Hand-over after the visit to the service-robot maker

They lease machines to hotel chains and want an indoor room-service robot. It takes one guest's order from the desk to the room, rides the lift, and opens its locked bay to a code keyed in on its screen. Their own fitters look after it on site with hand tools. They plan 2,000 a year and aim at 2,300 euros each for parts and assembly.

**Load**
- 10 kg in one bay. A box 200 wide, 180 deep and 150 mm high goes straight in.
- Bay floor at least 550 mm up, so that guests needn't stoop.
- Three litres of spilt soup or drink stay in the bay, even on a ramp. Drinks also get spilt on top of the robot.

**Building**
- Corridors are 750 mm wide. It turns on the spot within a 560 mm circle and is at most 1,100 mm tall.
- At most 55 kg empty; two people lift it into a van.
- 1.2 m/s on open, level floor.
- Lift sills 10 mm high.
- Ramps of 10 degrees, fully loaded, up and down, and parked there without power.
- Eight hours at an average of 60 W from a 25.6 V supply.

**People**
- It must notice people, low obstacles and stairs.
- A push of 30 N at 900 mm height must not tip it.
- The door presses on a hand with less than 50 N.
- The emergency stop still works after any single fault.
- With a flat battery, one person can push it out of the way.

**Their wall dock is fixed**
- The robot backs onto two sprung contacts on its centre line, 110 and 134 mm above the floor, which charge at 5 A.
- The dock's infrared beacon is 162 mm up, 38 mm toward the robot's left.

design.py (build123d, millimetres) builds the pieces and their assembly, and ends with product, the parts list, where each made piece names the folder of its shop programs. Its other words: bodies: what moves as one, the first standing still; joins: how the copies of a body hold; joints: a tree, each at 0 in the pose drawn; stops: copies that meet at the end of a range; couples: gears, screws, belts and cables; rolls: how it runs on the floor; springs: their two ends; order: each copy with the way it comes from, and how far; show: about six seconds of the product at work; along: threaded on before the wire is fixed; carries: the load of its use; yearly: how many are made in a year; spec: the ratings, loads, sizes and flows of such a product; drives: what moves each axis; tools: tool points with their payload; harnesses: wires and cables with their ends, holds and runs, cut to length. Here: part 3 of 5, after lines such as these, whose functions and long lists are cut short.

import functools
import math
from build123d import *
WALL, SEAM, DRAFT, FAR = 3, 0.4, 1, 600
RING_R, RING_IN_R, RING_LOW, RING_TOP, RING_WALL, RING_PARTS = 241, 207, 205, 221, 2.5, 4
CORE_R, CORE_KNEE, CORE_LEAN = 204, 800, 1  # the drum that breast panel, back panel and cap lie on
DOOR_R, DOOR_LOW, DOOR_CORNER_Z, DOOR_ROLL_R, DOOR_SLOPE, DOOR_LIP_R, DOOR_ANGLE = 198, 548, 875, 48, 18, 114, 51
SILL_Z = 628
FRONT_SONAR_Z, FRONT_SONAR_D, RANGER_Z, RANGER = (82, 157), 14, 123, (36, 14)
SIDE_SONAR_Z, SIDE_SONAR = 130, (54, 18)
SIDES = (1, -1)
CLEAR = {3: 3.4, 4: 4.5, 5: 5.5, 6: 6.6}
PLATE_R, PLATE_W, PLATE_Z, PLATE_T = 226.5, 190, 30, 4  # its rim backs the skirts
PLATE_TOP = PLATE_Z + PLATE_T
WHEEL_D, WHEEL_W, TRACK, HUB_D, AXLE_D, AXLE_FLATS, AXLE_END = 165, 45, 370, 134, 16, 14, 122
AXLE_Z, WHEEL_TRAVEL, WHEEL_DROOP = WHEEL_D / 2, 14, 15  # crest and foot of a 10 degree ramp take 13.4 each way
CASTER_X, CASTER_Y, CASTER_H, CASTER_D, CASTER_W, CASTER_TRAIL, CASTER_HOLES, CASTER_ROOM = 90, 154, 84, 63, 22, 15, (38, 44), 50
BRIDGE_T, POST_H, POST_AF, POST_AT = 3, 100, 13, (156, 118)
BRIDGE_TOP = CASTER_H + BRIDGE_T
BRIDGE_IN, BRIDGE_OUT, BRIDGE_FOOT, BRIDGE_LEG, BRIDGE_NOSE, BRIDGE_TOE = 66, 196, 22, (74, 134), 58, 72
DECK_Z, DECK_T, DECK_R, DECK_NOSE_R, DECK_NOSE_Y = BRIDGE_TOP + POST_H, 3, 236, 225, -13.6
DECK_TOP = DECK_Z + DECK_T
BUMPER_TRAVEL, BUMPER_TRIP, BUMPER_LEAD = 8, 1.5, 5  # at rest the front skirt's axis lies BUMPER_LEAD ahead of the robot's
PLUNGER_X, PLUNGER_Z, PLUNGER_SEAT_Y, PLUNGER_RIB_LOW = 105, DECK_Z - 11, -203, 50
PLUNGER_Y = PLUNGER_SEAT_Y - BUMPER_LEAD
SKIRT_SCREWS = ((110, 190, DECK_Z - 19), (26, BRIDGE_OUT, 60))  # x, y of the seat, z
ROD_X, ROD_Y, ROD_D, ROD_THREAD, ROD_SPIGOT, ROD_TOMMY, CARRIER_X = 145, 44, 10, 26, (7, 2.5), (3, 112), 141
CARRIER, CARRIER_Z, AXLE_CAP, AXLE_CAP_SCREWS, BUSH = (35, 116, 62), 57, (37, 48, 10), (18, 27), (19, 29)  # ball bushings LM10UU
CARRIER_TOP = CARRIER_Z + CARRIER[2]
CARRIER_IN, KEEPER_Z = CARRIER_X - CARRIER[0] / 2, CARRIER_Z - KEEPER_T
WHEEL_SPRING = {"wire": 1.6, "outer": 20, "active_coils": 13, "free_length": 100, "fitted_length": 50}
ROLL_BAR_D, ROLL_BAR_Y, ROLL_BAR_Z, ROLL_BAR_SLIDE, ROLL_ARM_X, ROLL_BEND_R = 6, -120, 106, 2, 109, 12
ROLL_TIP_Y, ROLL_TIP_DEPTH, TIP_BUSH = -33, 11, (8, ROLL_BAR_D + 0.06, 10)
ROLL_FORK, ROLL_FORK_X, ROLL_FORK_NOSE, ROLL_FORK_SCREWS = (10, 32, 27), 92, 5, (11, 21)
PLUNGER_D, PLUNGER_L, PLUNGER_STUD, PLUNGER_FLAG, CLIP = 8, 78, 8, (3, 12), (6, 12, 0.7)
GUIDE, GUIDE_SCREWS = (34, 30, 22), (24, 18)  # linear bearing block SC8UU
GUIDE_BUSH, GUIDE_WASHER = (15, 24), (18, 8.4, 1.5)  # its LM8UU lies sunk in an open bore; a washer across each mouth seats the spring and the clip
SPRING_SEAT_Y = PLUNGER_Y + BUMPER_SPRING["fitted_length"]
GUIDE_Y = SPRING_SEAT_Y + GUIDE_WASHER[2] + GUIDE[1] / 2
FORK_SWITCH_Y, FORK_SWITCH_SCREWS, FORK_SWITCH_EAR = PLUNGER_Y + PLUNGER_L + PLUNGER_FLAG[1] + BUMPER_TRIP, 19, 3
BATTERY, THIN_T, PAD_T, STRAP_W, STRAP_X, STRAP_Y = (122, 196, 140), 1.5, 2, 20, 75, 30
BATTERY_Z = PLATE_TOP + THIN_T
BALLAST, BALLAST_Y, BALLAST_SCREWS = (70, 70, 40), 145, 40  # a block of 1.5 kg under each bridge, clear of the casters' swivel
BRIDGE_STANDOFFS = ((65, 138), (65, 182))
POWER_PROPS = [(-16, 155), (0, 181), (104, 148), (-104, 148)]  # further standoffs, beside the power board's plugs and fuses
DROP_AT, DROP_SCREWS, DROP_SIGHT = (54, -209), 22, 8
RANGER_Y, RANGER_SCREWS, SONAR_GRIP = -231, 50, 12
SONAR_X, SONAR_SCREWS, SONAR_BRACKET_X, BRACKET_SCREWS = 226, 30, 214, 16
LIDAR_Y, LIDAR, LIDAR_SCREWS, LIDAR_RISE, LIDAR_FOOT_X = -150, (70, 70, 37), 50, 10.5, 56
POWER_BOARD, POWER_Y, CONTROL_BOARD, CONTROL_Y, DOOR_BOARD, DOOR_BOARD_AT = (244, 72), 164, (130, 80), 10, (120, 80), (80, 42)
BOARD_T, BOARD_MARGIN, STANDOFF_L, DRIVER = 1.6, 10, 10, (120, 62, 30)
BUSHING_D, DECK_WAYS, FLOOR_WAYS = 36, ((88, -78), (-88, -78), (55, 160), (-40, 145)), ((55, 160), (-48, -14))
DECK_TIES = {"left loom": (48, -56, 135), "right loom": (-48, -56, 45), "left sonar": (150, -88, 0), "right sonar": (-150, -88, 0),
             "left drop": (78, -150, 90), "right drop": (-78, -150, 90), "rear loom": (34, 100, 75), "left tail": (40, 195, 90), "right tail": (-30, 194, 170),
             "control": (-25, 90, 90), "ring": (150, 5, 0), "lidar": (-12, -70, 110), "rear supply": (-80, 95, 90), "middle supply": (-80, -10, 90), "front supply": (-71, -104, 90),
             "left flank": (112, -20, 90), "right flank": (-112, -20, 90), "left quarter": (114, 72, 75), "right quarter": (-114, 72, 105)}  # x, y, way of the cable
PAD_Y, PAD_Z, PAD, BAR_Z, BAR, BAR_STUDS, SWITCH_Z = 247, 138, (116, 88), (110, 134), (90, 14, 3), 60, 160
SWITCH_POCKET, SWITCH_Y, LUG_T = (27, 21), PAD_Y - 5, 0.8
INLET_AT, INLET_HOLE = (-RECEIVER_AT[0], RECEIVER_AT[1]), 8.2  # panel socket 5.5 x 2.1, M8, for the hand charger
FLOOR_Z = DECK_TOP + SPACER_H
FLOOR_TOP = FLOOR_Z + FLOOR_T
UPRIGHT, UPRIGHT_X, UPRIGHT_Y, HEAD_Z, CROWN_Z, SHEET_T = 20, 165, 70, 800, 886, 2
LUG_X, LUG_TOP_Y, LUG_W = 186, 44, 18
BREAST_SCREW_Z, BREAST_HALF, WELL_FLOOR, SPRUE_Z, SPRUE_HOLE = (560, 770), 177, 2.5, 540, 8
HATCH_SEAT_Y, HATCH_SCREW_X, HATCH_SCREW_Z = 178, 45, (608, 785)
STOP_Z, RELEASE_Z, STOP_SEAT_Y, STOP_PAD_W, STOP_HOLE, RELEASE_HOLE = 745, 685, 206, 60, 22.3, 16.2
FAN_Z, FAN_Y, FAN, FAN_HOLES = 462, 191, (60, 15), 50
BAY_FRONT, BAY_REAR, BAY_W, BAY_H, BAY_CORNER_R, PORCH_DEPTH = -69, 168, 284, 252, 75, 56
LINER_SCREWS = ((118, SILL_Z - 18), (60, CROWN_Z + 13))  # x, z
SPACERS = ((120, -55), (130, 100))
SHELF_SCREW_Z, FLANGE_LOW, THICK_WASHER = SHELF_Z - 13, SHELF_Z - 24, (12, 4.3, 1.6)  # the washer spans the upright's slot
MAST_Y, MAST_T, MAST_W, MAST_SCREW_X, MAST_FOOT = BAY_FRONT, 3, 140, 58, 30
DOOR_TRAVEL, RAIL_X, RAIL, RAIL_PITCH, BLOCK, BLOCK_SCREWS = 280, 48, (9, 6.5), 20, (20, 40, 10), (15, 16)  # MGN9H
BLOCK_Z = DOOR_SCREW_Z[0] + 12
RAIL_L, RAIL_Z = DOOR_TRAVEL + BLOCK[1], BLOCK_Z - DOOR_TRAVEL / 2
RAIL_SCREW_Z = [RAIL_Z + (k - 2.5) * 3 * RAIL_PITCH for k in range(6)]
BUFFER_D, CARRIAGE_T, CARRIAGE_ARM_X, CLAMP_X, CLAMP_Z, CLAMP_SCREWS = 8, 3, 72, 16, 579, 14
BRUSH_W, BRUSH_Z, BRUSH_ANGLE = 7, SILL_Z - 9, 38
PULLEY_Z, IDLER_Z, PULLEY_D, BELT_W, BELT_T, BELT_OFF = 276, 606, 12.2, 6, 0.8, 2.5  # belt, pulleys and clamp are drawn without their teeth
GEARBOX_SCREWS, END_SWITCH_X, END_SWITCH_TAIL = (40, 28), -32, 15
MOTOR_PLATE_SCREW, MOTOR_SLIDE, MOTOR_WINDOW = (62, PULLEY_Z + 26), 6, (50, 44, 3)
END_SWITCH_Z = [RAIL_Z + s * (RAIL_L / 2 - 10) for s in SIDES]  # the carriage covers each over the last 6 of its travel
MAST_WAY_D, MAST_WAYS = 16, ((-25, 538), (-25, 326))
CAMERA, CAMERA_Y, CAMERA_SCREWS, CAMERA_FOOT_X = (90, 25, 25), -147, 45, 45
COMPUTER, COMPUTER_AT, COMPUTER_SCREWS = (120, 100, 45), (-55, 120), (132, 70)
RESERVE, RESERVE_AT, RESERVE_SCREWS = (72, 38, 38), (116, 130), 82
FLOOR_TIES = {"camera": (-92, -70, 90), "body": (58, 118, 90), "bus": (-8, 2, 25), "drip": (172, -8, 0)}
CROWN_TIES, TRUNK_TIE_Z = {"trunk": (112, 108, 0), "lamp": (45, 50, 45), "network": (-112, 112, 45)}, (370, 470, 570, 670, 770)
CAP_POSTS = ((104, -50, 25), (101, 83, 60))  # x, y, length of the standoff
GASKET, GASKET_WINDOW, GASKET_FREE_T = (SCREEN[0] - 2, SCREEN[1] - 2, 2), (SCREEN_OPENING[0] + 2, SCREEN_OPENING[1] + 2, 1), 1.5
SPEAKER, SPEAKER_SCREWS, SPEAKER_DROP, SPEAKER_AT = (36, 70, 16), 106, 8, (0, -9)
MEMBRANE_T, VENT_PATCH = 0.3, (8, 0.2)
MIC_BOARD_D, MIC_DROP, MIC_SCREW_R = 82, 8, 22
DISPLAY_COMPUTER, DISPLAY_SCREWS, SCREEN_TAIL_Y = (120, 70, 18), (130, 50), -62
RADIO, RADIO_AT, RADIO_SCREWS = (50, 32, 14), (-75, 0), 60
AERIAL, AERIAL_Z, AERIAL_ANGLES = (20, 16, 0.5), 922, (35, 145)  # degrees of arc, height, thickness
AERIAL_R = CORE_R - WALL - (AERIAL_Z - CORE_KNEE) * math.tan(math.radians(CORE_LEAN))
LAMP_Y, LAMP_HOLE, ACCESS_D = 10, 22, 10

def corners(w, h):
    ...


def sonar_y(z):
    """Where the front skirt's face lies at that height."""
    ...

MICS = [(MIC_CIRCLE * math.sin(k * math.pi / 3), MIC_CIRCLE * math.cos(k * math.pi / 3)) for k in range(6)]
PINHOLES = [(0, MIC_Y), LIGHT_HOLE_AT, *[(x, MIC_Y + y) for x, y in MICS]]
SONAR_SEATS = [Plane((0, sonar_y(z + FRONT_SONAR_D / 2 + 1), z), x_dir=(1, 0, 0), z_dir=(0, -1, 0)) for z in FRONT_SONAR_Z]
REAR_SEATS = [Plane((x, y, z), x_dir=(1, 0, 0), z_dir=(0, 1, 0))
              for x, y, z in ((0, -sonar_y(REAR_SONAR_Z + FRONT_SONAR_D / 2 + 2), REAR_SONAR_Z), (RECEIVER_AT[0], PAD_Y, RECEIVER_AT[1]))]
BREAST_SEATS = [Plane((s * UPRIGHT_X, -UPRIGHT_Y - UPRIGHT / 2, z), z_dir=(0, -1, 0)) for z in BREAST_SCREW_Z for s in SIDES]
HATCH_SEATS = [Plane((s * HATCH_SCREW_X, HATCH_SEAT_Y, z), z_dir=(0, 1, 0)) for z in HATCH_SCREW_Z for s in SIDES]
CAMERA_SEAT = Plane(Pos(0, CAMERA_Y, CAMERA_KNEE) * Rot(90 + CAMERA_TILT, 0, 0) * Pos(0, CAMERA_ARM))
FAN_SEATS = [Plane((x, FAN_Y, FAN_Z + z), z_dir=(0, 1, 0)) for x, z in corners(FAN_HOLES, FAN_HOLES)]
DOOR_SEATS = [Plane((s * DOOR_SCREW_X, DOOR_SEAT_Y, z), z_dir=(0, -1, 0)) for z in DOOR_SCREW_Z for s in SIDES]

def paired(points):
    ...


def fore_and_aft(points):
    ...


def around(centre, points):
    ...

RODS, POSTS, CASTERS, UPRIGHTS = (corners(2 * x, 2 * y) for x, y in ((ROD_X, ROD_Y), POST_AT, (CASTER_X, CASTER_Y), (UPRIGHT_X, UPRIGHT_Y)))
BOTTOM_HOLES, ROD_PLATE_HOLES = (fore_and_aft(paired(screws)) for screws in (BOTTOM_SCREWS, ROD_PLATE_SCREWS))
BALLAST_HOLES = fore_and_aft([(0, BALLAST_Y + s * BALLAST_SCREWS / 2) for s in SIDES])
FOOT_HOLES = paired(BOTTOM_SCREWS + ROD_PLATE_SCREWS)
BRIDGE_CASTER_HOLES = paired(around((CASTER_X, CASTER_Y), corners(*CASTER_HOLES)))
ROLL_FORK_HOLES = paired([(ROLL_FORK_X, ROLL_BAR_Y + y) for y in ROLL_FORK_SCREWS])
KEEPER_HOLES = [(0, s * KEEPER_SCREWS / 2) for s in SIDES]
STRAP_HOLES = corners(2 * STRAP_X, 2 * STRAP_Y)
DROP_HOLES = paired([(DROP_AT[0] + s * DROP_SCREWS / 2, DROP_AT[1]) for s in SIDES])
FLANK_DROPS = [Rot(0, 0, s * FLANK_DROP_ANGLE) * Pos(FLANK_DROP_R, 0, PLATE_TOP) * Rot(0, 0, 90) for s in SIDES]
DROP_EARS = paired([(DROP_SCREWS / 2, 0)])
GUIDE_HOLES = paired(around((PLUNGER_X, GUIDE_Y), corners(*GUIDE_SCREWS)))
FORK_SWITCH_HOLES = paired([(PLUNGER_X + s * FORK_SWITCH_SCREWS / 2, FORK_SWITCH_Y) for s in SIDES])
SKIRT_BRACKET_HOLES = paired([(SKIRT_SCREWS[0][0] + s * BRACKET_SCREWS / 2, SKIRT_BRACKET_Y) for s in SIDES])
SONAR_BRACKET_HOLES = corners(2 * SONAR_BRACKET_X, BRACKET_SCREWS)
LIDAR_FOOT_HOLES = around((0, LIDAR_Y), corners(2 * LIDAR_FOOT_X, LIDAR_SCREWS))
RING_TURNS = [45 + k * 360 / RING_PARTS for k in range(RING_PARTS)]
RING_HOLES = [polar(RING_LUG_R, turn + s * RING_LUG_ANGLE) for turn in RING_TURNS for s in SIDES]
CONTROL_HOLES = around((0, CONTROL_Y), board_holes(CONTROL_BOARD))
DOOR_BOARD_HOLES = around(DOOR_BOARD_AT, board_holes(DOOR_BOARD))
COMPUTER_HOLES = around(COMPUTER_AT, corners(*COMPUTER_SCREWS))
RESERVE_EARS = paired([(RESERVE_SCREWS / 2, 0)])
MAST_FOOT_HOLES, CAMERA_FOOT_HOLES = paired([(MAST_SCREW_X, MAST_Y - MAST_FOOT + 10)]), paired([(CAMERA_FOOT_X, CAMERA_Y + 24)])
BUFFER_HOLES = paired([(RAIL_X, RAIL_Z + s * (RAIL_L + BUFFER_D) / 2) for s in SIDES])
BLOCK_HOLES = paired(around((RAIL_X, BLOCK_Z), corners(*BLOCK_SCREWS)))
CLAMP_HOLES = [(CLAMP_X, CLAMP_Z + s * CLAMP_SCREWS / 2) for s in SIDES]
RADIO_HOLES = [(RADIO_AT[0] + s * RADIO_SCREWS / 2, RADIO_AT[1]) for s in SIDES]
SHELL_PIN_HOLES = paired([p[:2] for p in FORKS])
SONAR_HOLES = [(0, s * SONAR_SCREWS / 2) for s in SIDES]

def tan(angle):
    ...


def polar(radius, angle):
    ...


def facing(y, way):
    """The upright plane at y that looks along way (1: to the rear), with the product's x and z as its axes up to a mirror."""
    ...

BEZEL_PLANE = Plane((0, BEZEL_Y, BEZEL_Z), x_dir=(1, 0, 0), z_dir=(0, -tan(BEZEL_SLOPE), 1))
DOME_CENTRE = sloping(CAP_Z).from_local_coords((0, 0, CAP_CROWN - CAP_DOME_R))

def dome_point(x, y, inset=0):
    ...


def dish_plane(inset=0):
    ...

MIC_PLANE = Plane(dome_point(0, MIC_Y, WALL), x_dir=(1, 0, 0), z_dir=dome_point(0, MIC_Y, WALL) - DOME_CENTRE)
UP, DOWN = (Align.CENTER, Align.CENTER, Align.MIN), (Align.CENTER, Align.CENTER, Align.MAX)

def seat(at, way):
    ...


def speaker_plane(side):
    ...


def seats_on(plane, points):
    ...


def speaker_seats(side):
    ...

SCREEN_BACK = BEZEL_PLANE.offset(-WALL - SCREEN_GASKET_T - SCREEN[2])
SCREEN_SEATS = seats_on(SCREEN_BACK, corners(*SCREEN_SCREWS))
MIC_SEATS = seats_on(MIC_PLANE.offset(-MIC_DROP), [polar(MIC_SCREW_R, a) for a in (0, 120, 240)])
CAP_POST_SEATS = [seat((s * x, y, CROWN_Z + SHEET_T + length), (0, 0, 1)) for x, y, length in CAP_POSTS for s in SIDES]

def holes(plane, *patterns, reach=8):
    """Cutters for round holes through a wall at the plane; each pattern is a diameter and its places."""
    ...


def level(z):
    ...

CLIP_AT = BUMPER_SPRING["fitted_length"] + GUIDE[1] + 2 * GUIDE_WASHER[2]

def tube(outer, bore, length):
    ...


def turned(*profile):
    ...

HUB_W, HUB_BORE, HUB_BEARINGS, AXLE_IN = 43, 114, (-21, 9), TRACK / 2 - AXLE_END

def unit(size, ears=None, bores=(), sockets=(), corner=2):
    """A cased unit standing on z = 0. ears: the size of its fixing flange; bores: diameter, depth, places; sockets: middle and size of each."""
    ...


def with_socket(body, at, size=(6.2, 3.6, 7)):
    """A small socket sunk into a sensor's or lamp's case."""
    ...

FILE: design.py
def lidar():
    with BuildPart() as scanner:
        add(unit((*LIDAR[:2], 20), bores=[(3, 7, corners(LIDAR_SCREWS, LIDAR_SCREWS))], corner=12))
        Cylinder(32, LIDAR[2], align=UP)
        chamfer(scanner.edges().sort_by(Axis.Z)[-1], 1.5)
    return scanner.part


def depth_camera():
    with BuildPart() as camera:
        add(unit(CAMERA, bores=[(3, 6, paired([(CAMERA_SCREWS / 2, 0)]))], corner=10))
        with Locations([(x, 0, CAMERA[2]) for x in (-32, -18, 12, 32)]):
            Hole(4, 1)
    return camera.part


def fork_switch():
    with BuildPart() as switch:
        add(unit((13.4, 7, 14), (26, 7, FORK_SWITCH_EAR), [(3.2, FORK_SWITCH_EAR, paired([(FORK_SWITCH_SCREWS / 2, 0)]))], corner=0.5))
        with Locations((0, 0, 4)):
            Box(5, 8, 11, align=UP, mode=Mode.SUBTRACT)
    return switch.part


def front_sonar():
    r = FRONT_SONAR_D / 2
    sleeve = [(r - 0.4, -18), (r + 0.5, -SONAR_GRIP), (r, -SONAR_GRIP), (r, 0), (r + 1, 0), (r + 1, 0.4), (r, 0.8)]
    return with_socket(turned((0, -18), *sleeve, (0, 0.8)), (0, 0, -18))


def ranger():
    with BuildPart() as sensor:
        with BuildSketch():
            SlotOverall(*RANGER)
        extrude(amount=RANGER_Y - sonar_y(RANGER_Z) - 1)
        with BuildSketch():
            SlotOverall(RANGER_SCREWS + 10, RANGER[1])
            with GridLocations(RANGER_SCREWS, 0, 2, 1):
                Circle(CLEAR[3] / 2, mode=Mode.SUBTRACT)
        extrude(amount=-2)
        Box(10, 6, 7, align=DOWN)
    return sensor.part


def rocker_switch():
    with BuildPart() as switch:
        Box(21, 15, 2, align=UP)
        Box(19, 12.7, 11, align=DOWN)
        with GridLocations(7, 0, 2, 1):
            Box(0.8, 4.8, 17.1, align=DOWN)
        with BuildSketch(Plane.XZ):
            Polygon((-8, 2), (8, 2), (8.3, 3), (-8.3, 5.1), align=None)
        extrude(amount=5, both=True)
        with BuildSketch(Plane.XZ):  # its two snap springs
            Polygon((-10.2, -WALL), (-9.5, -9), (9.5, -9), (10.2, -WALL), align=None)
        extrude(amount=3, both=True)
    return switch.part


LED_R, LED_SECTION = 228, 8


def led_strip():
    with BuildPart() as strip:
        with BuildSketch(Plane.XZ):
            with Locations((LED_R, LED_SECTION / 2)):
                Rectangle(LED_SECTION, LED_SECTION)
        revolve(axis=Axis.Z, revolution_arc=355)
    return strip.part


def door_rail():
    with BuildPart() as rail:
        Box(RAIL[0], RAIL_L, RAIL[1], align=UP)
        with Locations([(s * RAIL[0] / 2, 0, 4.5) for s in SIDES]):
            Box(1.6, RAIL_L, 1.6, mode=Mode.SUBTRACT)
        with Locations((0, 0, RAIL[1])):
            with GridLocations(0, RAIL_PITCH, 1, RAIL_L // RAIL_PITCH):
                CounterBoreHole(1.75, 3, 3.5)
    return rail.part


def rail_block():
    with BuildPart() as block:
        with Locations((0, 0, BLOCK[2])):
            Box(BLOCK[0], BLOCK[1], 8, align=DOWN)
            with GridLocations(*BLOCK_SCREWS, 2, 2):
                Hole(1.5, 3.8)
        Box(RAIL[0] + 0.06, BLOCK[1], RAIL[1] + 0.3, align=UP, mode=Mode.SUBTRACT)
        with Locations([(s * RAIL[0] / 2, 0, 4.5) for s in SIDES]):
            Box(1.5, BLOCK[1], 1.54)
    return block.part


def door_motor():
    """Worm gearbox behind z = 0, the motor and its encoder along x, a bore for the D-shaft of 8 along z."""
    with BuildPart() as motor:
        Box(58, 40, 28, align=DOWN)
        with Locations((29, 0, -17)):
            Cylinder(15.5, 68, rotation=(0, 90, 0), align=UP)
        Cylinder(4.02, 24, align=DOWN, mode=Mode.SUBTRACT)
        with Locations((0, 0, -12)):
            Cylinder(14.2, 8.1, mode=Mode.SUBTRACT)
        with GridLocations(*GEARBOX_SCREWS, 2, 2):
            Cylinder(1.5, 7, align=DOWN, mode=Mode.SUBTRACT)
    return motor.part


def door_motor_shaft():
    with BuildPart() as shaft:
        add(turned((0, -23), (4, -23), (4, -16), (14, -16), (14, -8), (4, -8), (4, 22.5), (3.5, 23), (0, 23)))
        with Locations((0, 4.5, 8)):
            Box(8, 2, 15, align=UP, mode=Mode.SUBTRACT)
    return shaft.part


def plunger_guide():
    with BuildPart() as guide:
        add(unit(GUIDE, bores=[(4, 8, corners(*GUIDE_SCREWS))], corner=1))
        with Locations((0, 0, DECK_Z - PLUNGER_Z)):
            Cylinder(PLUNGER_D / 2 + 0.02, GUIDE[1], rotation=(90, 0, 0), mode=Mode.SUBTRACT)
            with Locations([facing(s * GUIDE_BUSH[1] / 2, s) for s in SIDES]):
                Cylinder(GUIDE_BUSH[0] / 2, GUIDE[1], align=UP, mode=Mode.SUBTRACT)
    return guide.part


def plunger_clip():
    with BuildPart() as clip:
        add(tube(CLIP[1], CLIP[0], CLIP[2]))
        Box(0.88 * CLIP[0], CLIP[1], 3, align=(Align.CENTER, Align.MIN, Align.CENTER), mode=Mode.SUBTRACT)
    return clip.part


def spool(bore, end):
    r, low, top = PULLEY_D / 2, BELT_OFF - 0.5, BELT_OFF + BELT_W + 0.5
    return turned((bore / 2, low - 1), (8, low - 1), (8, low), (r, low), (r, top), (8, top), (8, end), (bore / 2, end))


def drive_pulley():
    with BuildPart() as pulley:
        add(spool(8, 17))
        with Locations((0, 0, 13.5)):
            Cylinder(1.5, 9, rotation=(-90, 0, 0), align=UP, mode=Mode.SUBTRACT)
    return pulley.part


def door_belt():
    with BuildPart() as belt:
        with BuildSketch(level(BELT_OFF)):
            SlotCenterToCenter(IDLER_Z - PULLEY_Z, PULLEY_D + 2 * BELT_T, rotation=90)
            SlotCenterToCenter(IDLER_Z - PULLEY_Z, PULLEY_D, rotation=90, mode=Mode.SUBTRACT)
        extrude(amount=BELT_W)
    return belt.part


def belt_clamp():
    with BuildPart() as clamp:
        with Locations((11.5, 0, BLOCK[2])):
            Box(19, 22, 7.6, align=DOWN)
        with Locations((PULLEY_D / 2 + BELT_T / 2, 0, 0)):
            Box(BELT_T, 22, BELT_OFF + BELT_W + 0.1, align=UP, mode=Mode.SUBTRACT)
        add(holes(level(5), (3, [(CLAMP_X, s * CLAMP_SCREWS / 2) for s in SIDES])), mode=Mode.SUBTRACT)
    return clamp.part


def end_switch():
    with BuildPart() as switch:
        with Locations((0, -3.5)):
            Box(8, 23, 7.4, align=UP)
        with Locations((0, 0, 7.4)):
            CounterBoreHole(1.6, 3, 2.4)
    return switch.part


def door_brush():
    with BuildPart() as brush:
        with BuildSketch(Plane.XZ.rotated((0, 0, -90 - BRUSH_ANGLE))):
            with Locations((DOOR_R, BRUSH_Z)):
                Rectangle(CORE_R - WALL - DOOR_R, BRUSH_W, align=(Align.MIN, Align.CENTER))
        revolve(axis=Axis.Z, revolution_arc=2 * BRUSH_ANGLE)
    return brush.part


def stop_button():
    return turned((0, -19), (10, -19), (10, -10), (11, -10), (11, 0), (14.5, 0), (14.5, 5), (9, 6), (9, 11), (19, 12), (19, 18), (14, 21), (0, 22))


def release_button():
    return turned((0, -19), (7, -19), (7, -10), (8, -10), (8, 0), (9.5, 0), (9, 2), (6.2, 2), (6.2, 1.5), (0, 1.5))


def fan():
    with BuildPart() as part:
        add(unit((FAN[0], FAN[0], 3), bores=[(CLEAR[3], 3, corners(FAN_HOLES, FAN_HOLES))], corner=4))
        Cylinder(FAN[0] / 2 - 0.2, FAN[1], align=UP)
        Hole(FAN[0] / 2 - 1.5)
        Cylinder(12, FAN[1], align=UP)
        with Locations((0, 0, FAN[1] / 2)):
            with PolarLocations(20, 7):
                Box(17.4, 12, 1, rotation=(50, 0, 0))
    return part.part


def speaker():
    with BuildPart() as box:
        with Locations((0, 0, SPEAKER_DROP - MEMBRANE_T)):
            Box(*SPEAKER, align=DOWN)
        with BuildSketch():
            SlotOverall(SPEAKER_SCREWS + 8, 8, rotation=90)
            with GridLocations(0, SPEAKER_SCREWS, 1, 2):
                Circle(CLEAR[3] / 2, mode=Mode.SUBTRACT)
        extrude(amount=-2)
        with BuildSketch(level(SPEAKER_DROP)):
            SlotOverall(SPEAKER[1] - 8, SPEAKER[0] - 6, rotation=90)
        extrude(amount=-3, mode=Mode.SUBTRACT)
    return box.part


def microphone_array():
    with BuildPart() as array:
        Cylinder(MIC_BOARD_D / 2, BOARD_T, align=DOWN)
        with Locations((0, 0), *MICS):
            Cylinder(3, MIC_DROP - 0.8, align=UP)
        with Locations((0, MIC_BOARD_D / 2 - 12)):
            Box(10, 6, 6, align=DOWN)
        add(holes(Plane.XY, (CLEAR[3], [polar(MIC_SCREW_R, a) for a in (0, 120, 240)])), mode=Mode.SUBTRACT)
    return array.part


def vent_patch():
    with BuildPart() as patch:
        Cylinder(VENT_PATCH[0] / 2, VENT_PATCH[1], align=UP)
    return patch.part


def lift_radio():
    with BuildPart() as radio:
        add(unit(RADIO, (RADIO_SCREWS + 8, 12, 2), [(CLEAR[3], 2, paired([(RADIO_SCREWS / 2, 0)]))], [((-12, RADIO[1] / 2, 7), (10, 4, 5))]))
        with Locations((12, -RADIO[1] / 2, 8)):
            Cylinder(3, 7, rotation=(90, 0, 0), align=UP)
        with Locations((12, -RADIO[1] / 2 - 7, 4)):  # the aerial stands upright, with the head plate as its ground plane
            Cylinder(4, 42, align=UP)
    return radio.part


def aerial():
    """A flexible film, drawn as it sticks inside the cap's wall."""
    arc, height, t = AERIAL
    edge = [(AERIAL_R - s * height / 2 * tan(CORE_LEAN), AERIAL_Z + s * height / 2) for s in SIDES]
    with BuildPart() as film:
        with BuildSketch(Plane.XZ.rotated((0, 0, -arc / 2))):
            Polygon(*edge[::-1], *[(r - t, z) for r, z in edge], align=None)
        revolve(axis=Axis.Z, revolution_arc=arc)
    return film.part


# ---------------------------------------------------------------- where each copy stands, by its job in the assembly
PLACED = []


def put(piece, job, *where):
    PLACED.extend((piece, job, place) for some in where or [Location()] for place in (some if isinstance(some, list) else [some]))


def copies(piece, shape):
    return [place * shape for name, _, place in PLACED if name == piece]


def named(*jobs):
    """The names of the copies that do these jobs."""
    count, names = {}, []
    for piece, job, _ in PLACED:
        count[piece] = count.get(piece, 0) + 1
        if job in jobs:
            names.append(f"{piece}-{count[piece]}")
    return names


def up(z, points):
    return [Pos(x, y, z) for x, y in points]


def down(z, points):
    return [Pos(x, y, z) * Rot(180, 0, 0) for x, y in points]


def ahead(y, points):
    return [Pos(x, y, z) * Rot(90, 0, 0) for x, z in points]

def behind(y, points):
    return [Pos(x, y, z) * Rot(-90, 0, 0) for x, z in points]


def onto(seats, over):
    """Screws that go into these seats through a piece of that thickness."""
    return [p.offset(-over).location * Rot(180, 0, 0) for p in seats]


def carried(by, places):
    return [by * place for place in places]


HALF_TURN = {"rear": Rot(), "front": Rot(0, 0, 180), "left": Rot(), "right": Rot(0, 0, 180)}
ENDS, HANDS = ("rear", "front"), {"left": 1, "right": -1}
BRIDGE_BOARD_Z, DECK_BOARD_Z, FLOOR_BOARD_Z = CASTER_H + STANDOFF_L, DECK_Z + STANDOFF_L, FLOOR_Z + STANDOFF_L
DRIVER_Y, FOOT_TOP, WASHER_T = -sum(y for _, y in BRIDGE_STANDOFFS) / 2, PLATE_TOP + BRIDGE_T, 0.8

put("Bottom plate", "bottom plate")
for end in ENDS:
    put("Caster bridge", f"{end} bridge", HALF_TURN[end])
    put("Clinch nut M5", f"{end} bridge nuts", carried(HALF_TURN[end], up(BRIDGE_TOP, BRIDGE_CASTER_HOLES) + up(FOOT_TOP, FOOT_HOLES)))
    put("Standoff M3", f"{end} standoffs", carried(HALF_TURN[end], up(CASTER_H, paired(BRIDGE_STANDOFFS))))
    put("Hex post", f"{end} posts", carried(HALF_TURN[end], up(BRIDGE_TOP, paired([POST_AT]))))
    put("Screw M6x12", f"{end} post screws", carried(HALF_TURN[end], down(CASTER_H, paired([POST_AT]))))
for k, (x, y) in enumerate(CASTERS, 1):
    put("Caster plate", f"caster {k}", Pos(x, y, CASTER_H))
    put("Caster fork", f"caster {k}", Pos(x, y, CASTER_H))
    put("Caster wheel", f"caster {k}", Pos(x, y + CASTER_TRAIL, CASTER_D / 2) * Rot(0, 90, 0))
    put("Screw M5x8", f"{ENDS[y < 0]} caster screws", down(CASTER_H - 3, around((x, y), corners(*CASTER_HOLES))))
put("Standoff M3", "rear standoffs", up(CASTER_H, POWER_PROPS))
put("Clinch nut M4", "nose nuts", ahead(BRIDGE_OUT - BRIDGE_T, paired([SKIRT_SCREWS[1][::2]])))
put("Rod plate", "rod plates", [HALF_TURN[hand] for hand in HANDS])
put("Screw M5x10", "rod plate screws", down(PLATE_Z, ROD_PLATE_HOLES))
put("Screw M5x10", "bottom screws", down(PLATE_Z, BOTTOM_HOLES))
put("Ballast block", "ballast", up(PLATE_TOP, [(0, s * BALLAST_Y) for s in SIDES]))
put("Screw M5x12", "ballast screws", down(PLATE_Z, BALLAST_HOLES))
put("Guide rod", "rods", up(PLATE_TOP, RODS))
put("Screw M5x12", "rod screws", down(PLATE_Z, RODS))
SPRING_TOP = CARRIER_TOP + WHEEL_SPRING["fitted_length"]
put("Rebound buffer", "rebound buffers", up(PLATE_TOP, RODS))
put("Bump buffer", "bump buffers", up(CARRIER_TOP + WHEEL_TRAVEL, RODS))
put("Wheel spring", "wheel springs", up(CARRIER_TOP, RODS))
put("Washer M10", "spring washers", up(SPRING_TOP, RODS))
put("Lock nut M10", "preload nuts", up(SPRING_TOP + 2, RODS))
for hand in HANDS:
    turn, hub = HALF_TURN[hand], HALF_TURN[hand] * Plane.YZ.offset(TRACK / 2).location * Pos(0, AXLE_Z)
    put("Axle carrier", f"{hand} carrier", turn * Pos(CARRIER_X, 0, CARRIER_TOP))
    for job, z in (("upper", CARRIER_Z + BUSH[1]), ("lower", CARRIER_Z)):
        put("Rod bush", f"{hand} {job} bushes", carried(turn, up(z, RODS[::2])))
    put("Bush keeper", f"{hand} keeper", turn * Pos(ROD_X, 0, KEEPER_Z))
    put("Screw M4x10", f"{hand} keeper screws", carried(turn, down(KEEPER_Z, around((ROD_X, 0), KEEPER_HOLES))))
    put("Roll bar bush", f"{hand} tip bush", seat((HANDS[hand] * CARRIER_IN, ROLL_TIP_Y, ROLL_BAR_Z), (HANDS[hand], 0, 0)).location)
    for piece in ("Hub motor stator", "Hub brake magnet", "Hub brake armature", "Hub motor rotor", "Drive tyre"):
        put(piece, f"{hand} motor", hub)
    for piece in ("Hub bearing inner ring", "Hub bearing outer ring"):
        put(piece, f"{hand} motor", [hub * Pos(0, 0, z) for z in HUB_BEARINGS])
    put("Axle cap", f"{hand} axle cap", turn * Pos(CARRIER_X, 0, AXLE_Z + AXLE_D / 2))
    put("Cap screw M6x20", f"{hand} axle screws",
        carried(turn, up(AXLE_Z + AXLE_D / 2 + AXLE_CAP[2], around((CARRIER_X, 0), corners(*AXLE_CAP_SCREWS)))))
put("Anti-roll bar", "roll bar", Pos(0, 0, ROLL_BAR_Z))
put("Roll bar fork", "roll forks", up(BRIDGE_TOP, paired([(ROLL_FORK_X, ROLL_BAR_Y)])))
put("Screw M4x30", "roll fork screws", up(BRIDGE_TOP + ROLL_FORK[2], ROLL_FORK_HOLES))
put("Drop sensor", "drop sensors", up(FOOT_TOP, fore_and_aft(paired([DROP_AT]))))
put("Screw M3x6", "drop screws", up(FOOT_TOP + 2, fore_and_aft(DROP_HOLES)))
for hand, side in HANDS.items():
    for place in carried(HALF_TURN[hand], FLANK_DROPS[::side]):
        put("Drop sensor", "drop sensors", place)
        put("Screw M3x6", "drop screws", carried(place, up(2, DROP_EARS)))
put("Battery tray", "tray")
put("Battery", "battery", Pos(0, 0, BATTERY_Z))
put("Battery pad", "pads", [Pos(0, s * STRAP_Y, BATTERY_Z + BATTERY[2]) for s in SIDES])
put("Battery strap", "straps", [Pos(0, s * STRAP_Y, 0) for s in SIDES])
put("Washer M4", "strap washers", up(BATTERY_Z + THIN_T, STRAP_HOLES))
put("Screw M4x8", "strap screws", up(BATTERY_Z + THIN_T + WASHER_T, STRAP_HOLES))
put("Power board", "power board", Pos(0, POWER_Y, BRIDGE_BOARD_Z))
put("Screw M3x6", "power board screws", up(BRIDGE_BOARD_Z + BOARD_T, paired(BRIDGE_STANDOFFS) + POWER_PROPS))
put("Servo driver", "driver", Pos(0, DRIVER_Y, BRIDGE_BOARD_Z))
put("Screw M3x6", "driver screws", carried(HALF_TURN["front"], up(BRIDGE_BOARD_Z + 2, paired(BRIDGE_STANDOFFS))))

put("Base deck", "deck")
put("Clinch nut M3", "deck nuts", down(DECK_Z, RING_HOLES + LIDAR_FOOT_HOLES))
put("Standoff M3", "deck nuts", up(DECK_Z, CONTROL_HOLES))
put("Deck bushing", "deck bushings", up(DECK_TOP, DECK_WAYS))
put("Bumper switch", "bumper switches", down(DECK_Z, paired([(PLUNGER_X, FORK_SWITCH_Y)])))
put("Cap screw M3x6", "bumper switch screws", down(DECK_Z - FORK_SWITCH_EAR, FORK_SWITCH_HOLES))
for hand, side in HANDS.items():
    x, y, z = SKIRT_SCREWS[0]
    put("Skirt bracket", f"{hand} bracket", Pos(side * x, 0, 0))
    put("Clinch nut M4", f"{hand} bracket top nuts", down(DECK_Z - BRIDGE_T, [p for p in SKIRT_BRACKET_HOLES if side * p[0] > 0]))
    put("Clinch nut M4", f"{hand} bracket rear nut", ahead(y - BRIDGE_T, [(side * x, z)]))
put("Sonar bracket", "sonar brackets", [HALF_TURN[hand] for hand in HANDS])
put("Screw M3x6", "bracket screws", up(DECK_TOP, SONAR_BRACKET_HOLES))
put("Screw M4x8", "bracket screws", up(DECK_TOP, SKIRT_BRACKET_HOLES))
for hand in HANDS:
    face = HALF_TURN[hand] * Plane.YZ.offset(SONAR_X).location * Pos(0, SIDE_SONAR_Z)
    put("Side sonar", f"{hand} sonar", face)
    put("Screw M3x8", f"{hand} sonar screws", carried(face, down(-BRIDGE_T, SONAR_HOLES)))
put("Spacer", "spacers", up(DECK_TOP, paired(SPACERS)))
put("Screw M6x12", "spacer screws", down(DECK_Z, paired(SPACERS)))
put("Screw M6x12", "deck screws", up(DECK_TOP, POSTS))
put("Screw M5x12", "deck screws", up(DECK_TOP, RODS))
put("Control board", "control board", Pos(0, CONTROL_Y, DECK_BOARD_Z))
put("Screw M3x6", "control board screws", up(DECK_BOARD_Z + BOARD_T, CONTROL_HOLES))
put("Lidar bracket", "lidar bracket", Pos(0, LIDAR_Y, DECK_TOP))
put("Laser scanner", "lidar", Pos(0, LIDAR_Y, DECK_TOP + LIDAR_RISE))
put("Screw M3x6", "lidar screws", down(DECK_TOP + LIDAR_RISE - THIN_T, around((0, LIDAR_Y), corners(LIDAR_SCREWS, LIDAR_SCREWS))))
put("Screw M3x6", "lidar foot screws", up(DECK_TOP + THIN_T, LIDAR_FOOT_HOLES))
put("LED strip", "led strip", Pos(0, 0, DECK_TOP) * Rot(0, 0, -2))
put("Ring diffuser", "diffusers", [Rot(0, 0, turn) for turn in RING_TURNS])
put("Screw M3x8", "diffuser screws", up(DECK_TOP + RING_WALL, RING_HOLES))

PLUNGERS, BUMPER_AT = paired([(PLUNGER_X, PLUNGER_Z)]), Pos(0, -BUMPER_LEAD, 0)
put("Front skirt", "front skirt", BUMPER_AT)
put("Insert M5", "skirt inserts", behind(PLUNGER_Y, PLUNGERS))
put("Front sonar", "front sonars", [BUMPER_AT * p.location for p in SONAR_SEATS])
put("Infrared ranger", "ranger", ahead(RANGER_Y - BUMPER_LEAD, [(0, RANGER_Z)]))
put("Tapping screw", "ranger screws", behind(RANGER_Y - BUMPER_LEAD + 2, paired([(RANGER_SCREWS / 2, RANGER_Z)])))
put("Plunger", "plungers", behind(PLUNGER_Y, PLUNGERS))
put("Bumper spring", "bumper springs", behind(PLUNGER_Y, PLUNGERS))
put("Plunger guide", "guides", down(DECK_Z, paired([(PLUNGER_X, GUIDE_Y)])))
put("Guide washer", "spring seats", behind(SPRING_SEAT_Y, PLUNGERS))
put("Guide washer", "clip seats", behind(GUIDE_Y + GUIDE[1] / 2, PLUNGERS))
put("Plunger clip", "clips", behind(PLUNGER_Y + CLIP_AT, PLUNGERS))
put("Screw M4x10", "guide screws", up(DECK_TOP, GUIDE_HOLES))
STUDS, LUG_Y = paired([(BAR_STUDS / 2, z) for z in BAR_Z]), PAD_Y - WALL - WASHER_T - 3.2
put("Rear skirt", "rear skirt")
for k, z in enumerate(BAR_Z, 1):
    put("Charging bar", f"bar {k}", behind(PAD_Y, [(0, z)]))
    put("Stud M4", f"studs {k}", ahead(PAD_Y + BAR[2], paired([(BAR_STUDS / 2, z)])))
put("Washer M4", "bar washers", ahead(PAD_Y - WALL, STUDS))
put("Nut M4", "bar nuts", ahead(PAD_Y - WALL - WASHER_T, STUDS[1::2]))
put("Lock nut M4", "bar nuts", ahead(PAD_Y - WALL - WASHER_T, STUDS[::2]))
put("Lock nut M4", "terminal nuts", ahead(LUG_Y - LUG_T, STUDS[1::2]))  # the ring terminals are clamped between two nuts, clear of the plastic
put("Power switch", "power switch", behind(SWITCH_Y, [(0, SWITCH_Z)]))
put("Charge socket", "inlet", behind(PAD_Y, [INLET_AT]))
put("Charge socket nut", "inlet nut", ahead(PAD_Y - WALL, [INLET_AT]))
put("Rear sonar", "rear sensors", REAR_SEATS[0].location)
put("Dock receiver", "rear sensors", REAR_SEATS[1].location)
put("Screw M4x8", "skirt screws", *[behind(y + WELL_FLOOR, paired([(x, z)])) for x, y, z in SKIRT_SCREWS])

put("Body floor", "floor")
put("Clinch nut M4", "floor nuts", down(FLOOR_Z, MAST_FOOT_HOLES + CAMERA_FOOT_HOLES))
put("Shell pin", "shell pins", up(FLOOR_Z, SHELL_PIN_HOLES))
put("Standoff M3", "floor nuts", up(FLOOR_Z, DOOR_BOARD_HOLES + COMPUTER_HOLES))
put("Floor bushing", "floor bushings", up(FLOOR_TOP, FLOOR_WAYS))
put("Upright", "uprights", up(FLOOR_TOP, UPRIGHTS))
put("Screw M5x16", "upright screws", down(FLOOR_Z, UPRIGHTS))
put("Screw M6x16", "floor screws", up(FLOOR_TOP, paired(SPACERS)))
put("Door board", "door board", Pos(*DOOR_BOARD_AT, FLOOR_BOARD_Z))
put("Navigation computer", "computer", Pos(*COMPUTER_AT, FLOOR_BOARD_Z))
put("Reserve battery", "reserve", Pos(*RESERVE_AT, FLOOR_TOP))
put("Screw M3x6", "floor board screws", up(FLOOR_BOARD_Z + BOARD_T, DOOR_BOARD_HOLES), up(FLOOR_BOARD_Z + 2, COMPUTER_HOLES),
    up(FLOOR_TOP + 2, around(RESERVE_AT, RESERVE_EARS)))
put("Bay shelf", "shelf")
put("Clinch nut M4", "shelf front nuts", behind(MAST_Y + MAST_T + SHEET_T, paired([(MAST_SCREW_X, SHELF_SCREW_Z), LINER_SCREWS[0]])))
put("Clinch nut M4", "shelf rear nuts", ahead(HATCH_SEAT_Y - SHEET_T, paired([(HATCH_SCREW_X, HATCH_SCREW_Z[0])])))
for hand, side in HANDS.items():
    faces = [Pos(side * (UPRIGHT_X + UPRIGHT / 2), s * UPRIGHT_Y, SHELF_SCREW_Z) * Rot(0, 90 * side, 0) for s in SIDES]
    put("Clinch nut M4", f"{hand} shelf nuts", [f * Pos(0, 0, -UPRIGHT - SHEET_T) * Rot(180, 0, 0) for f in faces])
    put("Thick washer M4", f"{hand} shelf washers", faces)
    put("Screw M4x30", f"{hand} shelf screws", [f * Pos(0, 0, THICK_WASHER[2]) for f in faces])
for job, z in zip(("lower slot nuts", "upper slot nuts"), BREAST_SCREW_Z):
    put("Slot nut", job, ahead(-UPRIGHT_Y - UPRIGHT / 2, paired([(UPRIGHT_X, z)])))

put("Door mast", "mast")
put("Door rail", "rails", ahead(MAST_Y, paired([(RAIL_X, RAIL_Z)])))
put("Rail block", "rails", ahead(MAST_Y, paired([(RAIL_X, BLOCK_Z)])))
put("Cap screw M3x6", "rail screws", ahead(MAST_Y - 3, paired([(RAIL_X, z) for z in RAIL_SCREW_Z[:-1]])))
put("Cap screw M3x6", "rail top screws", ahead(MAST_Y - 3, paired([(RAIL_X, RAIL_SCREW_Z[-1])])))
put("Mast bushing", "mast bushings", ahead(MAST_Y, MAST_WAYS))
put("Door buffer", "door buffers", ahead(MAST_Y, BUFFER_HOLES))
MOTOR_Y = MAST_Y + 2 * MAST_T
put("Motor plate", "motor plate", ahead(MOTOR_Y, [(0, PULLEY_Z)]))
put("Washer M4", "motor plate washers", behind(MOTOR_Y, paired([MOTOR_PLATE_SCREW])))
put("Screw M4x8", "motor plate screws", behind(MOTOR_Y + WASHER_T, paired([MOTOR_PLATE_SCREW])))
put("Door motor", "door motor", ahead(MOTOR_Y, [(0, PULLEY_Z)]))
put("Door motor shaft", "door motor", ahead(MOTOR_Y, [(0, PULLEY_Z)]))
put("Screw M3x8", "motor screws", ahead(MOTOR_Y - MAST_T, around((0, PULLEY_Z), corners(*GEARBOX_SCREWS))))
put("Drive pulley", "pulley", ahead(MAST_Y, [(0, PULLEY_Z)]))
put("Set screw", "set screw", Pos(0, MAST_Y - 13.5, PULLEY_Z + 7.5))
put("Idler sleeve", "idler", ahead(MAST_Y, [(0, IDLER_Z)]))
put("Idler pulley", "idler", ahead(MAST_Y, [(0, IDLER_Z)]))
put("Screw M5x20", "idler screw", ahead(MAST_Y - 10.5, [(0, IDLER_Z)]))
put("Lock nut M5", "idler nut", behind(MAST_Y + MAST_T, [(0, IDLER_Z)]))
put("Door belt", "belt", ahead(MAST_Y, [(0, (PULLEY_Z + IDLER_Z) / 2)]))
put("End switch", "end switches", [ahead(MAST_Y, [(END_SWITCH_X, z)])[0] * Rot(0, 0, turn) for z, turn in zip(END_SWITCH_Z, (0, 180))])
put("Screw M3x8", "end switch screws", ahead(MAST_Y - 5, [(END_SWITCH_X, z) for z in END_SWITCH_Z]))
put("Door carriage", "carriage")
put("Belt clamp", "belt clamp", ahead(MAST_Y, [(0, CLAMP_Z)]))
put("Screw M3x8", "clamp screws", ahead(MAST_Y - BLOCK[2] - CARRIAGE_T, CLAMP_HOLES))
put("Screw M3x6", "carriage screws", ahead(MAST_Y - BLOCK[2] - CARRIAGE_T, BLOCK_HOLES))
put("Screw M4x10", "mast foot screws", up(FLOOR_TOP + MAST_T, MAST_FOOT_HOLES))
put("Screw M4x8", "mast top screws", ahead(MAST_Y, paired([(MAST_SCREW_X, SHELF_SCREW_Z)])))
put("Camera bracket", "camera bracket")
put("Depth camera", "camera", CAMERA_SEAT.location)
put("Screw M3x8", "camera screws", onto(seats_on(CAMERA_SEAT, paired([(CAMERA_SCREWS / 2, 0)])), MAST_T))
put("Screw M4x10", "camera foot screws", up(FLOOR_TOP + MAST_T, CAMERA_FOOT_HOLES))

put("Head plate", "head plate")
put("Clinch nut M4", "head nuts", down(HEAD_Z, corners(2 * LUG_X, 2 * LUG_TOP_Y)))
put("Clinch nut M3", "head nuts", down(CROWN_Z, RADIO_HOLES))
put("Clinch nut M4", "head front nuts", behind(BAY_FRONT + WALL + SHEET_T, paired(LINER_SCREWS[1:])))
put("Clinch nut M4", "head rear nuts", ahead(HATCH_SEAT_Y - SHEET_T, paired([(HATCH_SCREW_X, HATCH_SCREW_Z[1])])))
put("Screw M5x12", "head screws", up(HEAD_Z + SHEET_T, UPRIGHTS))
put("Lift radio", "radio", Pos(*RADIO_AT, CROWN_Z + SHEET_T))
put("Screw M3x6", "radio screws", up(CROWN_Z + SHEET_T + 2, RADIO_HOLES))
put("Bay liner", "liner")
put("Screw M4x8", "liner screws", ahead(BAY_FRONT, paired(LINER_SCREWS)))
put("Bay tray", "bay tray", Pos(0, 0, SILL_Z))
put("Sill flap", "flap", Pos(0, 0, SILL_Z))
LAMP_Z = SILL_Z + BAY_H - 2 * (LAMP_Y + 15 - BAY_FRONT) * tan(DRAFT)
put("Bay lamp", "lamp", Pos(0, LAMP_Y, LAMP_Z))
put("Door", "door")
put("Insert M4", "door inserts", onto(DOOR_SEATS, 0))
put("Screw M4x8", "door screws", onto(DOOR_SEATS, CARRIAGE_T))
put("Breast panel", "breast")
put("Smile window", "smile")
put("Door brush", "brush")
put("Screw M4x8", "breast screws", [p.offset(WELL_FLOOR).location for p in BREAST_SEATS])
put("Left shell", "left shell")
put("Right shell", "right shell")
put("Screw M4x8", "shell screws", up(HEAD_Z + SHEET_T + WALL, corners(2 * LUG_X, 2 * LUG_TOP_Y)))
for hand in HANDS:
    put("Flank strip", f"{hand} strip", HALF_TURN[hand])
put("Back panel", "hatch")
put("Stop button", "stop button", behind(STOP_SEAT_Y, [(0, STOP_Z)]))
put("Stop button nut", "stop nut", ahead(STOP_SEAT_Y - WALL, [(0, STOP_Z)]))
put("Release button", "release button", behind(STOP_SEAT_Y, [(0, RELEASE_Z)]))
put("Release button nut", "release nut", ahead(STOP_SEAT_Y - WALL, [(0, RELEASE_Z)]))
put("Fan", "fan", ahead(FAN_Y, [(0, FAN_Z)]))
put("Tapping screw", "fan screws", onto(FAN_SEATS, 3))
put("Screw M4x8", "hatch screws", [p.offset(WELL_FLOOR).location for p in HATCH_SEATS])

DISPLAY_AT = SCREEN_BACK.offset(-6).location * Rot(180, 0, 0)
put("Cap", "cap")
put("Insert M4", "cap inserts", onto(CAP_POST_SEATS, 0))
put("Cap standoff 25", "cap standoffs", [p.location for p in CAP_POST_SEATS[:2]])
put("Cap standoff 60", "cap standoffs", [p.location for p in CAP_POST_SEATS[2:]])
put("Screw M4x8", "cap screws", down(CROWN_Z, paired([p[:2] for p in CAP_POSTS])))
put("Screen gasket", "gasket", BEZEL_PLANE.offset(-WALL - GASKET_FREE_T).location)
put("Touchscreen", "screen", SCREEN_BACK.location)
put("Screen bracket", "screen bracket", SCREEN_BACK.location)
put("Short standoff M3", "screen standoffs", carried(SCREEN_BACK.location, down(0, corners(*DISPLAY_SCREWS))))
put("Tapping screw", "screen screws", onto(SCREEN_SEATS, SHEET_T))
put("Display computer", "display computer", DISPLAY_AT)
put("Screw M3x6", "display screws", carried(DISPLAY_AT, up(2, corners(*DISPLAY_SCREWS))))
for hand, side in HANDS.items():
    put("Speaker", f"{hand} speaker", speaker_plane(side).location)
    put("Tapping screw", f"{hand} speaker screws", onto(speaker_seats(side), 2))
put("Grille membrane", "left membrane", dish_plane(WALL + MEMBRANE_T).location)
put("Grille membrane", "right membrane", speaker_plane(-1).offset(SPEAKER_DROP).location * Rot(0, 180, 0) * Pos(-SPEAKER_AT[0], -SPEAKER_AT[1]))
put("Vent patch", "vent patches", [seat(dome_point(*p, WALL), DOME_CENTRE - dome_point(*p, WALL)).location for p in PINHOLES])
put("Aerial", "aerials", [Rot(0, 0, angle) for angle in AERIAL_ANGLES])
put("Microphone array", "microphones", MIC_PLANE.offset(-MIC_DROP).location)
put("Tapping screw", "microphone screws", onto(MIC_SEATS, BOARD_T))

# ---------------------------------------------------------------- order of assembly
TOP, BELOW, FRONT, REAR = (0, 0, 1), (0, 0, -1), (0, -1, 0), (0, 1, 0)


def step(job, way, travel=40):
    return {"put": [job] if job.startswith("@") else named(job), "from": list(way), "travel": travel}


def along(job, *moves):
    return {"put": named(job), "path": [list(move) for move in moves]}


def steps(way, *jobs, travel=40):
    return [step(job, way, travel) for job in jobs]


def group(first, *then, way=TOP, travel=60):
    """Built aside on its first piece, and fitted as one."""
    return [{"group": first, "steps": [{"put": named(first)}, *then]}, step(f"@{first}", way, travel)]


UNDER_CARRIER = ("upper bushes", "lower bushes", "keeper", "keeper screws")
DOOR_BODY = ["Rail block-1", "Rail block-2",
             *named("door", "door inserts", "door screws", "carriage", "carriage screws", "belt clamp", "clamp screws")]
# Thread lock goes only where metal is fastened to metal.
# Screws, standoffs and studs that pass through a moulding or go into its inserts are fitted dry, with a nylon patch to DIN 267-28.
# Service: fuses, power board and the battery's plugs lie behind the rear skirt; the battery comes out downward on the bottom plate, the casters
# likewise; computer, door board, reserve battery and the motor plate's two screws lie behind the back panel; four screws and four plugs there free the body from the base.
# Those four leads are plugged in the base while it is open, and their free ends are drawn up through the floor's grommets as the floor is lowered.
# A door that fails shut is freed by easing those two screws; without them the motor comes out rearward with its pulley, and the belt slips off.
# Hub motors, bumper, scanner and control board are changed with the body off; belt and door with cap, side shells and breast panel off.
ORDER = [{"put": named("rod plates")}]
for end, numbers in zip(ENDS, ((1, 2), (3, 4))):
    ORDER += group(f"{end} bridge", step(f"{end} bridge nuts", TOP), *[step("nose nuts", FRONT)] * (end == "rear"),
                   *steps(BELOW, f"{end} standoffs", *[f"caster {k}" for k in numbers], f"{end} caster screws", travel=100),
                   step(f"{end} posts", TOP), step(f"{end} post screws", BELOW, 100))
ORDER += [step("rod plate screws", BELOW), step("rods", TOP, 160), step("rod screws", BELOW), step("rebound buffers", TOP, 160)]
WHEEL_UNITS = []
for hand, side in HANDS.items():
    WHEEL_UNITS += group(f"{hand} carrier", *steps(BELOW, *[f"{hand} {job}" for job in UNDER_CARRIER], travel=70), step(f"{hand} tip bush", (-side, 0, 0)),
                         *steps(TOP, f"{hand} motor", f"{hand} axle cap", f"{hand} axle screws", travel=100), way=(side, 0, 0))
ORDER += [*group("roll bar", *WHEEL_UNITS, travel=190), along("roll forks", (0, 15, 0), (0, 0, 110)), step("roll fork screws", TOP, 110)]
ORDER += steps(TOP, "bump buffers", "wheel springs", "spring washers", "preload nuts", "drop sensors", "drop screws", travel=160)
ORDER += steps(TOP, "power board", "power board screws", "driver", "driver screws", travel=110)
ORDER += group("deck", *steps(BELOW, "deck nuts", "bumper switches", "bumper switch screws", "sonar brackets"),
               *[s for h in HANDS for s in group(f"{h} bracket", step(f"{h} bracket top nuts", BELOW), step(f"{h} bracket rear nut", FRONT),
                   way=BELOW)],
               *steps(TOP, "bracket screws", "deck bushings", "spacers"), step("spacer screws", BELOW),
               *[s for hand, side in HANDS.items() for s in (step(f"{hand} sonar", (side, 0, 0)), step(f"{hand} sonar screws", (-side, 0, 0)))],
               travel=100)
ORDER += steps(TOP, "deck screws", "control board", "control board screws", travel=60)
ORDER += [*group("lidar bracket", step("lidar", TOP), step("lidar screws", BELOW)), step("lidar foot screws", TOP, 60)]
ORDER += group("front skirt", step("skirt inserts", REAR), step("front sonars", FRONT),
               *steps(REAR, "ranger", "ranger screws", "plungers", "bumper springs", "spring seats", "guides", "clip seats", travel=100),
               step("clips", TOP), way=FRONT, travel=260)
ORDER += [step("guide screws", TOP, 60)]
ORDER += group("bottom plate", step("ballast", TOP), step("ballast screws", BELOW),
               *steps(TOP, "tray", "battery", "pads", "straps", "strap washers", "strap screws", travel=160), way=BELOW, travel=190)
ORDER += [step("bottom screws", BELOW)]
ORDER += group("rear skirt", *[s for k in (1, 2) for s in group(f"bar {k}", step(f"studs {k}", REAR), way=REAR)],
               *steps(FRONT, "bar washers", "bar nuts", "terminal nuts"), *steps(REAR, "power switch", "rear sensors", "inlet"), step("inlet nut", FRONT),
               way=REAR, travel=260)
ORDER += [step("skirt screws", REAR, 70), *steps(TOP, "led strip", "diffusers", "diffuser screws", travel=60)]
ORDER += group("floor", *steps(BELOW, "floor nuts", "shell pins"), *steps(TOP, "floor bushings", "uprights"), step("upright screws", BELOW))
ORDER += [*steps(TOP, "floor screws", "door board", "computer", "reserve", "floor board screws"), *steps(TOP, "lower slot nuts", "upper slot nuts", travel=260)]
ORDER += group("shelf", *[step(f"{hand} shelf nuts", (-side, 0, 0), 10) for hand, side in HANDS.items()], step("shelf front nuts", REAR),
               step("shelf rear nuts", FRONT), travel=220)
for hand, side in HANDS.items():
    ORDER += steps((side, 0, 0), f"{hand} shelf washers", f"{hand} shelf screws")
ORDER += group("mast", *steps(FRONT, "rails", "rail screws"),
               step("rail top screws", FRONT) | {"aside": {name: [0, 0, -BLOCK[1]] for name in DOOR_BODY[:2]}},
               *steps(FRONT, "door buffers", "mast bushings"),
               *group("motor plate", step("door motor", REAR), *steps(FRONT, "motor screws", "pulley"), step("set screw", TOP), way=REAR),
               *steps(REAR, "motor plate washers", "motor plate screws"), *steps(FRONT, "idler", "idler screw"),
               step("idler nut", REAR), {"put": named("belt"), "in_place": "wound"},  # it is slipped over the flanges with the motor plate slack
               *steps(FRONT, "end switches", "end switch screws"),
               *group("carriage", step("belt clamp", REAR), step("clamp screws", FRONT), way=FRONT), step("carriage screws", FRONT))[:1]
ORDER += [{"put": ["@mast"], "path": [[0, -10, 0], [0, 0, 10], [0, -220, 0]]}]
ORDER += [step("mast foot screws", TOP), step("mast top screws", FRONT),
          *group("camera bracket", step("camera", CAMERA_SEAT.z_dir), step("camera screws", -CAMERA_SEAT.z_dir)),
          step("camera foot screws", TOP)]
ORDER += group("head plate", step("head nuts", BELOW), step("head front nuts", REAR), step("head rear nuts", FRONT),
               *steps(TOP, "radio", "radio screws"))
ORDER += [step("head screws", TOP), *steps(FRONT, "liner", "liner screws", travel=280), step("lamp", BELOW)]
ORDER += [along("flap", (0, 0, 20), (0, -200, 0))]
ORDER += [*group("door", step("door inserts", REAR), way=FRONT, travel=150), step("door screws", REAR, 420)]
ORDER += [*group("breast", step("smile", FRONT), step("brush", REAR), way=FRONT, travel=160), step("breast screws", FRONT, 80)]
ORDER += [*[step(f"{hand} shell", (side, 0, 0), 250) for hand, side in HANDS.items()], step("shell screws", TOP, 120)]
ORDER += group("hatch", *steps(REAR, "stop button", "release button"), *steps(FRONT, "stop nut", "release nut", "fan", "fan screws"), way=REAR, travel=100)
ORDER += [step("hatch screws", REAR, 60)]
ORDER += group("cap", step("cap inserts", BELOW), *steps(-BEZEL_PLANE.z_dir, "gasket", "screen"),
               *group("screen bracket", step("screen standoffs", BEZEL_PLANE.z_dir), way=-BEZEL_PLANE.z_dir),
               *steps(-BEZEL_PLANE.z_dir, "screen screws", "display computer", "display screws"),
               *steps(-MIC_PLANE.z_dir, "vent patches", "microphones", "microphone screws"),
               *[s for hand, side in HANDS.items() for s in steps(-speaker_plane(side).z_dir, f"{hand} membrane", f"{hand} speaker", f"{hand} speaker screws")],
               along("aerials", (0, -4, -4), (0, 0, -140)), step("cap standoffs", BELOW), travel=120)
DOOR_OPEN = {"aside": {name: [0, 0, -DOOR_TRAVEL] for name in DOOR_BODY}}
ORDER += [along("cap screws", (0, 0, -120), (0, -400, 0)) | DOOR_OPEN, along("bay tray", (0, 0, 20), (0, -440, 0)) | DOOR_OPEN]
ORDER += [step(f"{hand} strip", (side, 0, 0)) for hand, side in HANDS.items()]


# ---------------------------------------------------------------- wiring
SOCKETS = {  # middle and angle of each socket on its board
    "Power board": {"J1": (-1, -22, 90), "J2": (-102, 2, 90), "J3": (-8, 28, 0), "J4": (18, 28, 0), "J5": (55, -4, 0), "J6": (-43.5, -28, 0),
                    "J7": (88, -30, 0), "J8": (-88, -30, 0), "J9": (-105, -26, 180), "J10": (-35.5, 21.5, 0)},
    "Control board": {"J1": (32, -33, 0), "J2": (-32, -33, 0), "J3": (0, -33, 0), "J4": (-25, 33, 0), "J5": (58, 10, 90), "J6": (58, -14, 90),
                      "J7": (-58, 12, 90), "J8": (-58, -10, 90), "J9": (0, 33, 0), "J10": (28, 33, 0)},
    "Door board": {"J1": (-12, 32, 0), "J2": (-53, -20, 90), "J3": (30, -33, 0), "J4": (-25, -33, 0), "J5": (-53, 15, 90), "J6": (20, 33, 0),
                   "J7": (53, 0, 90), "J8": (38, 33, 0)},
}


def fed(*signals):
    return [net for signal in signals for net in ("+5V", "GND", signal)]

PINS = {
    "body": ["+24V", "STOP_B", "+12V", "GND", "STOP_A", "GND", "VDOOR", "BRAKE"],  # a bridge from a stop line to either neighbour stops the robot
    "control": ["+5V", "GND", "RING12", "ENABLE", "BYPASS", "UNBRAKE", "VSENSE", "DRIVE_SEEN", "DOCK_SEEN", "GND"],
    "brake": ["BRAKE", "GND"],
    "quick stop": ["QUICK", "GND"],
    "inlet": ["INLET", "GND", "GND"],
    "reserve": ["RESERVE", "GND"],
    "left sensors": fed("DROP_L", "BUMP_L", "SONAR_L", "FLANK_RL", "FLANK_FL"),
    "right sensors": fed("DROP_R", "BUMP_R", "SONAR_R", "FLANK_RR", "FLANK_FR"),
    "front sensors": fed("SONAR_LOW", "RANGER", "SONAR_TOP"),
    "rear sensors": fed("DROP_RL", "DROP_RR", "SONAR_REAR", "BEACON"),
    "ring": ["RING12", "RING_R", "RING_G", "RING_B"],
    "driver bus": ["GND", "CANH", "CANL"],
    "door bus": ["GND", "CANH", "CANL"],
    "serial": ["TX", "RX", "GND"],
    "battery bus": ["CANH", "CANL"],
    "door motor": ["M1", "M2", "+3V3", "GND", "ENC_A", "ENC_B"],
    "end switches": fed("SHUT", "OPEN"),
    "computer": ["+24V", "GND"],
    "hatch": ["BRAKE_IN", "STOP_B", "+12V", "HEAD12", "GND", "STOP_A", "GND", "BRAKE"],
    "head": ["HEAD12", "GND", "HEAD12", "LAMP", "+5V", "GND", "RADIO_TX", "RADIO_RX"],
}


def rounded(vector, digits=1):
    return [round(v, digits) + 0 for v in vector]


def stands(copy):
    piece, number = copy.rsplit("-", 1)
    return [place for name, _, place in PLACED if name == piece][int(number) - 1]


def unit_end(copy, by, at, out, row=(1, 0, 0), **more):
    """A socket, terminal or lead of a bought unit, given in the unit's own coordinates."""
    place = stands(copy)
    turned_way = lambda way: rounded((place * Pos(way)).position - place.position, 3)
    return {"on": copy, "by": by, "at": rounded((place * Pos(at)).position), "out": turned_way(out), "row": turned_way(row), **more}


def socket(board, ref, **more):
    return {"board": f"{board} board-1", "ref": ref, **more}


def tie(copy, plane, slots, lift):
    """A tie round the bar between two slots; the bundle's middle lies that far off the plane."""
    x, y, way = slots
    return {"tie": copy, "at": rounded(plane.from_local_coords((x, y, lift))),
            "along": rounded(plane.from_local_coords(polar(1, way)) - plane.origin, 3)}


def deck_tie(name, lift):
    return tie("Base deck-1", level(DECK_TOP if lift > 0 else DECK_Z), DECK_TIES[name], lift)


def floor_tie(name, lift):
    return tie("Body floor-1", level(FLOOR_TOP), FLOOR_TIES[name], lift)


def crown_tie(name, lift):
    return tie("Head plate-1", level(CROWN_Z + SHEET_T), CROWN_TIES[name], lift)


def trunk_ties(side, lift):
    return {f"u{k}": {"tie": f"Upright-{1 + (side < 0)}", "at": [side * UPRIGHT_X, UPRIGHT_Y + UPRIGHT / 2 + lift, z], "along": TOP} for k,
            z in enumerate(TRUNK_TIE_Z, 1)}
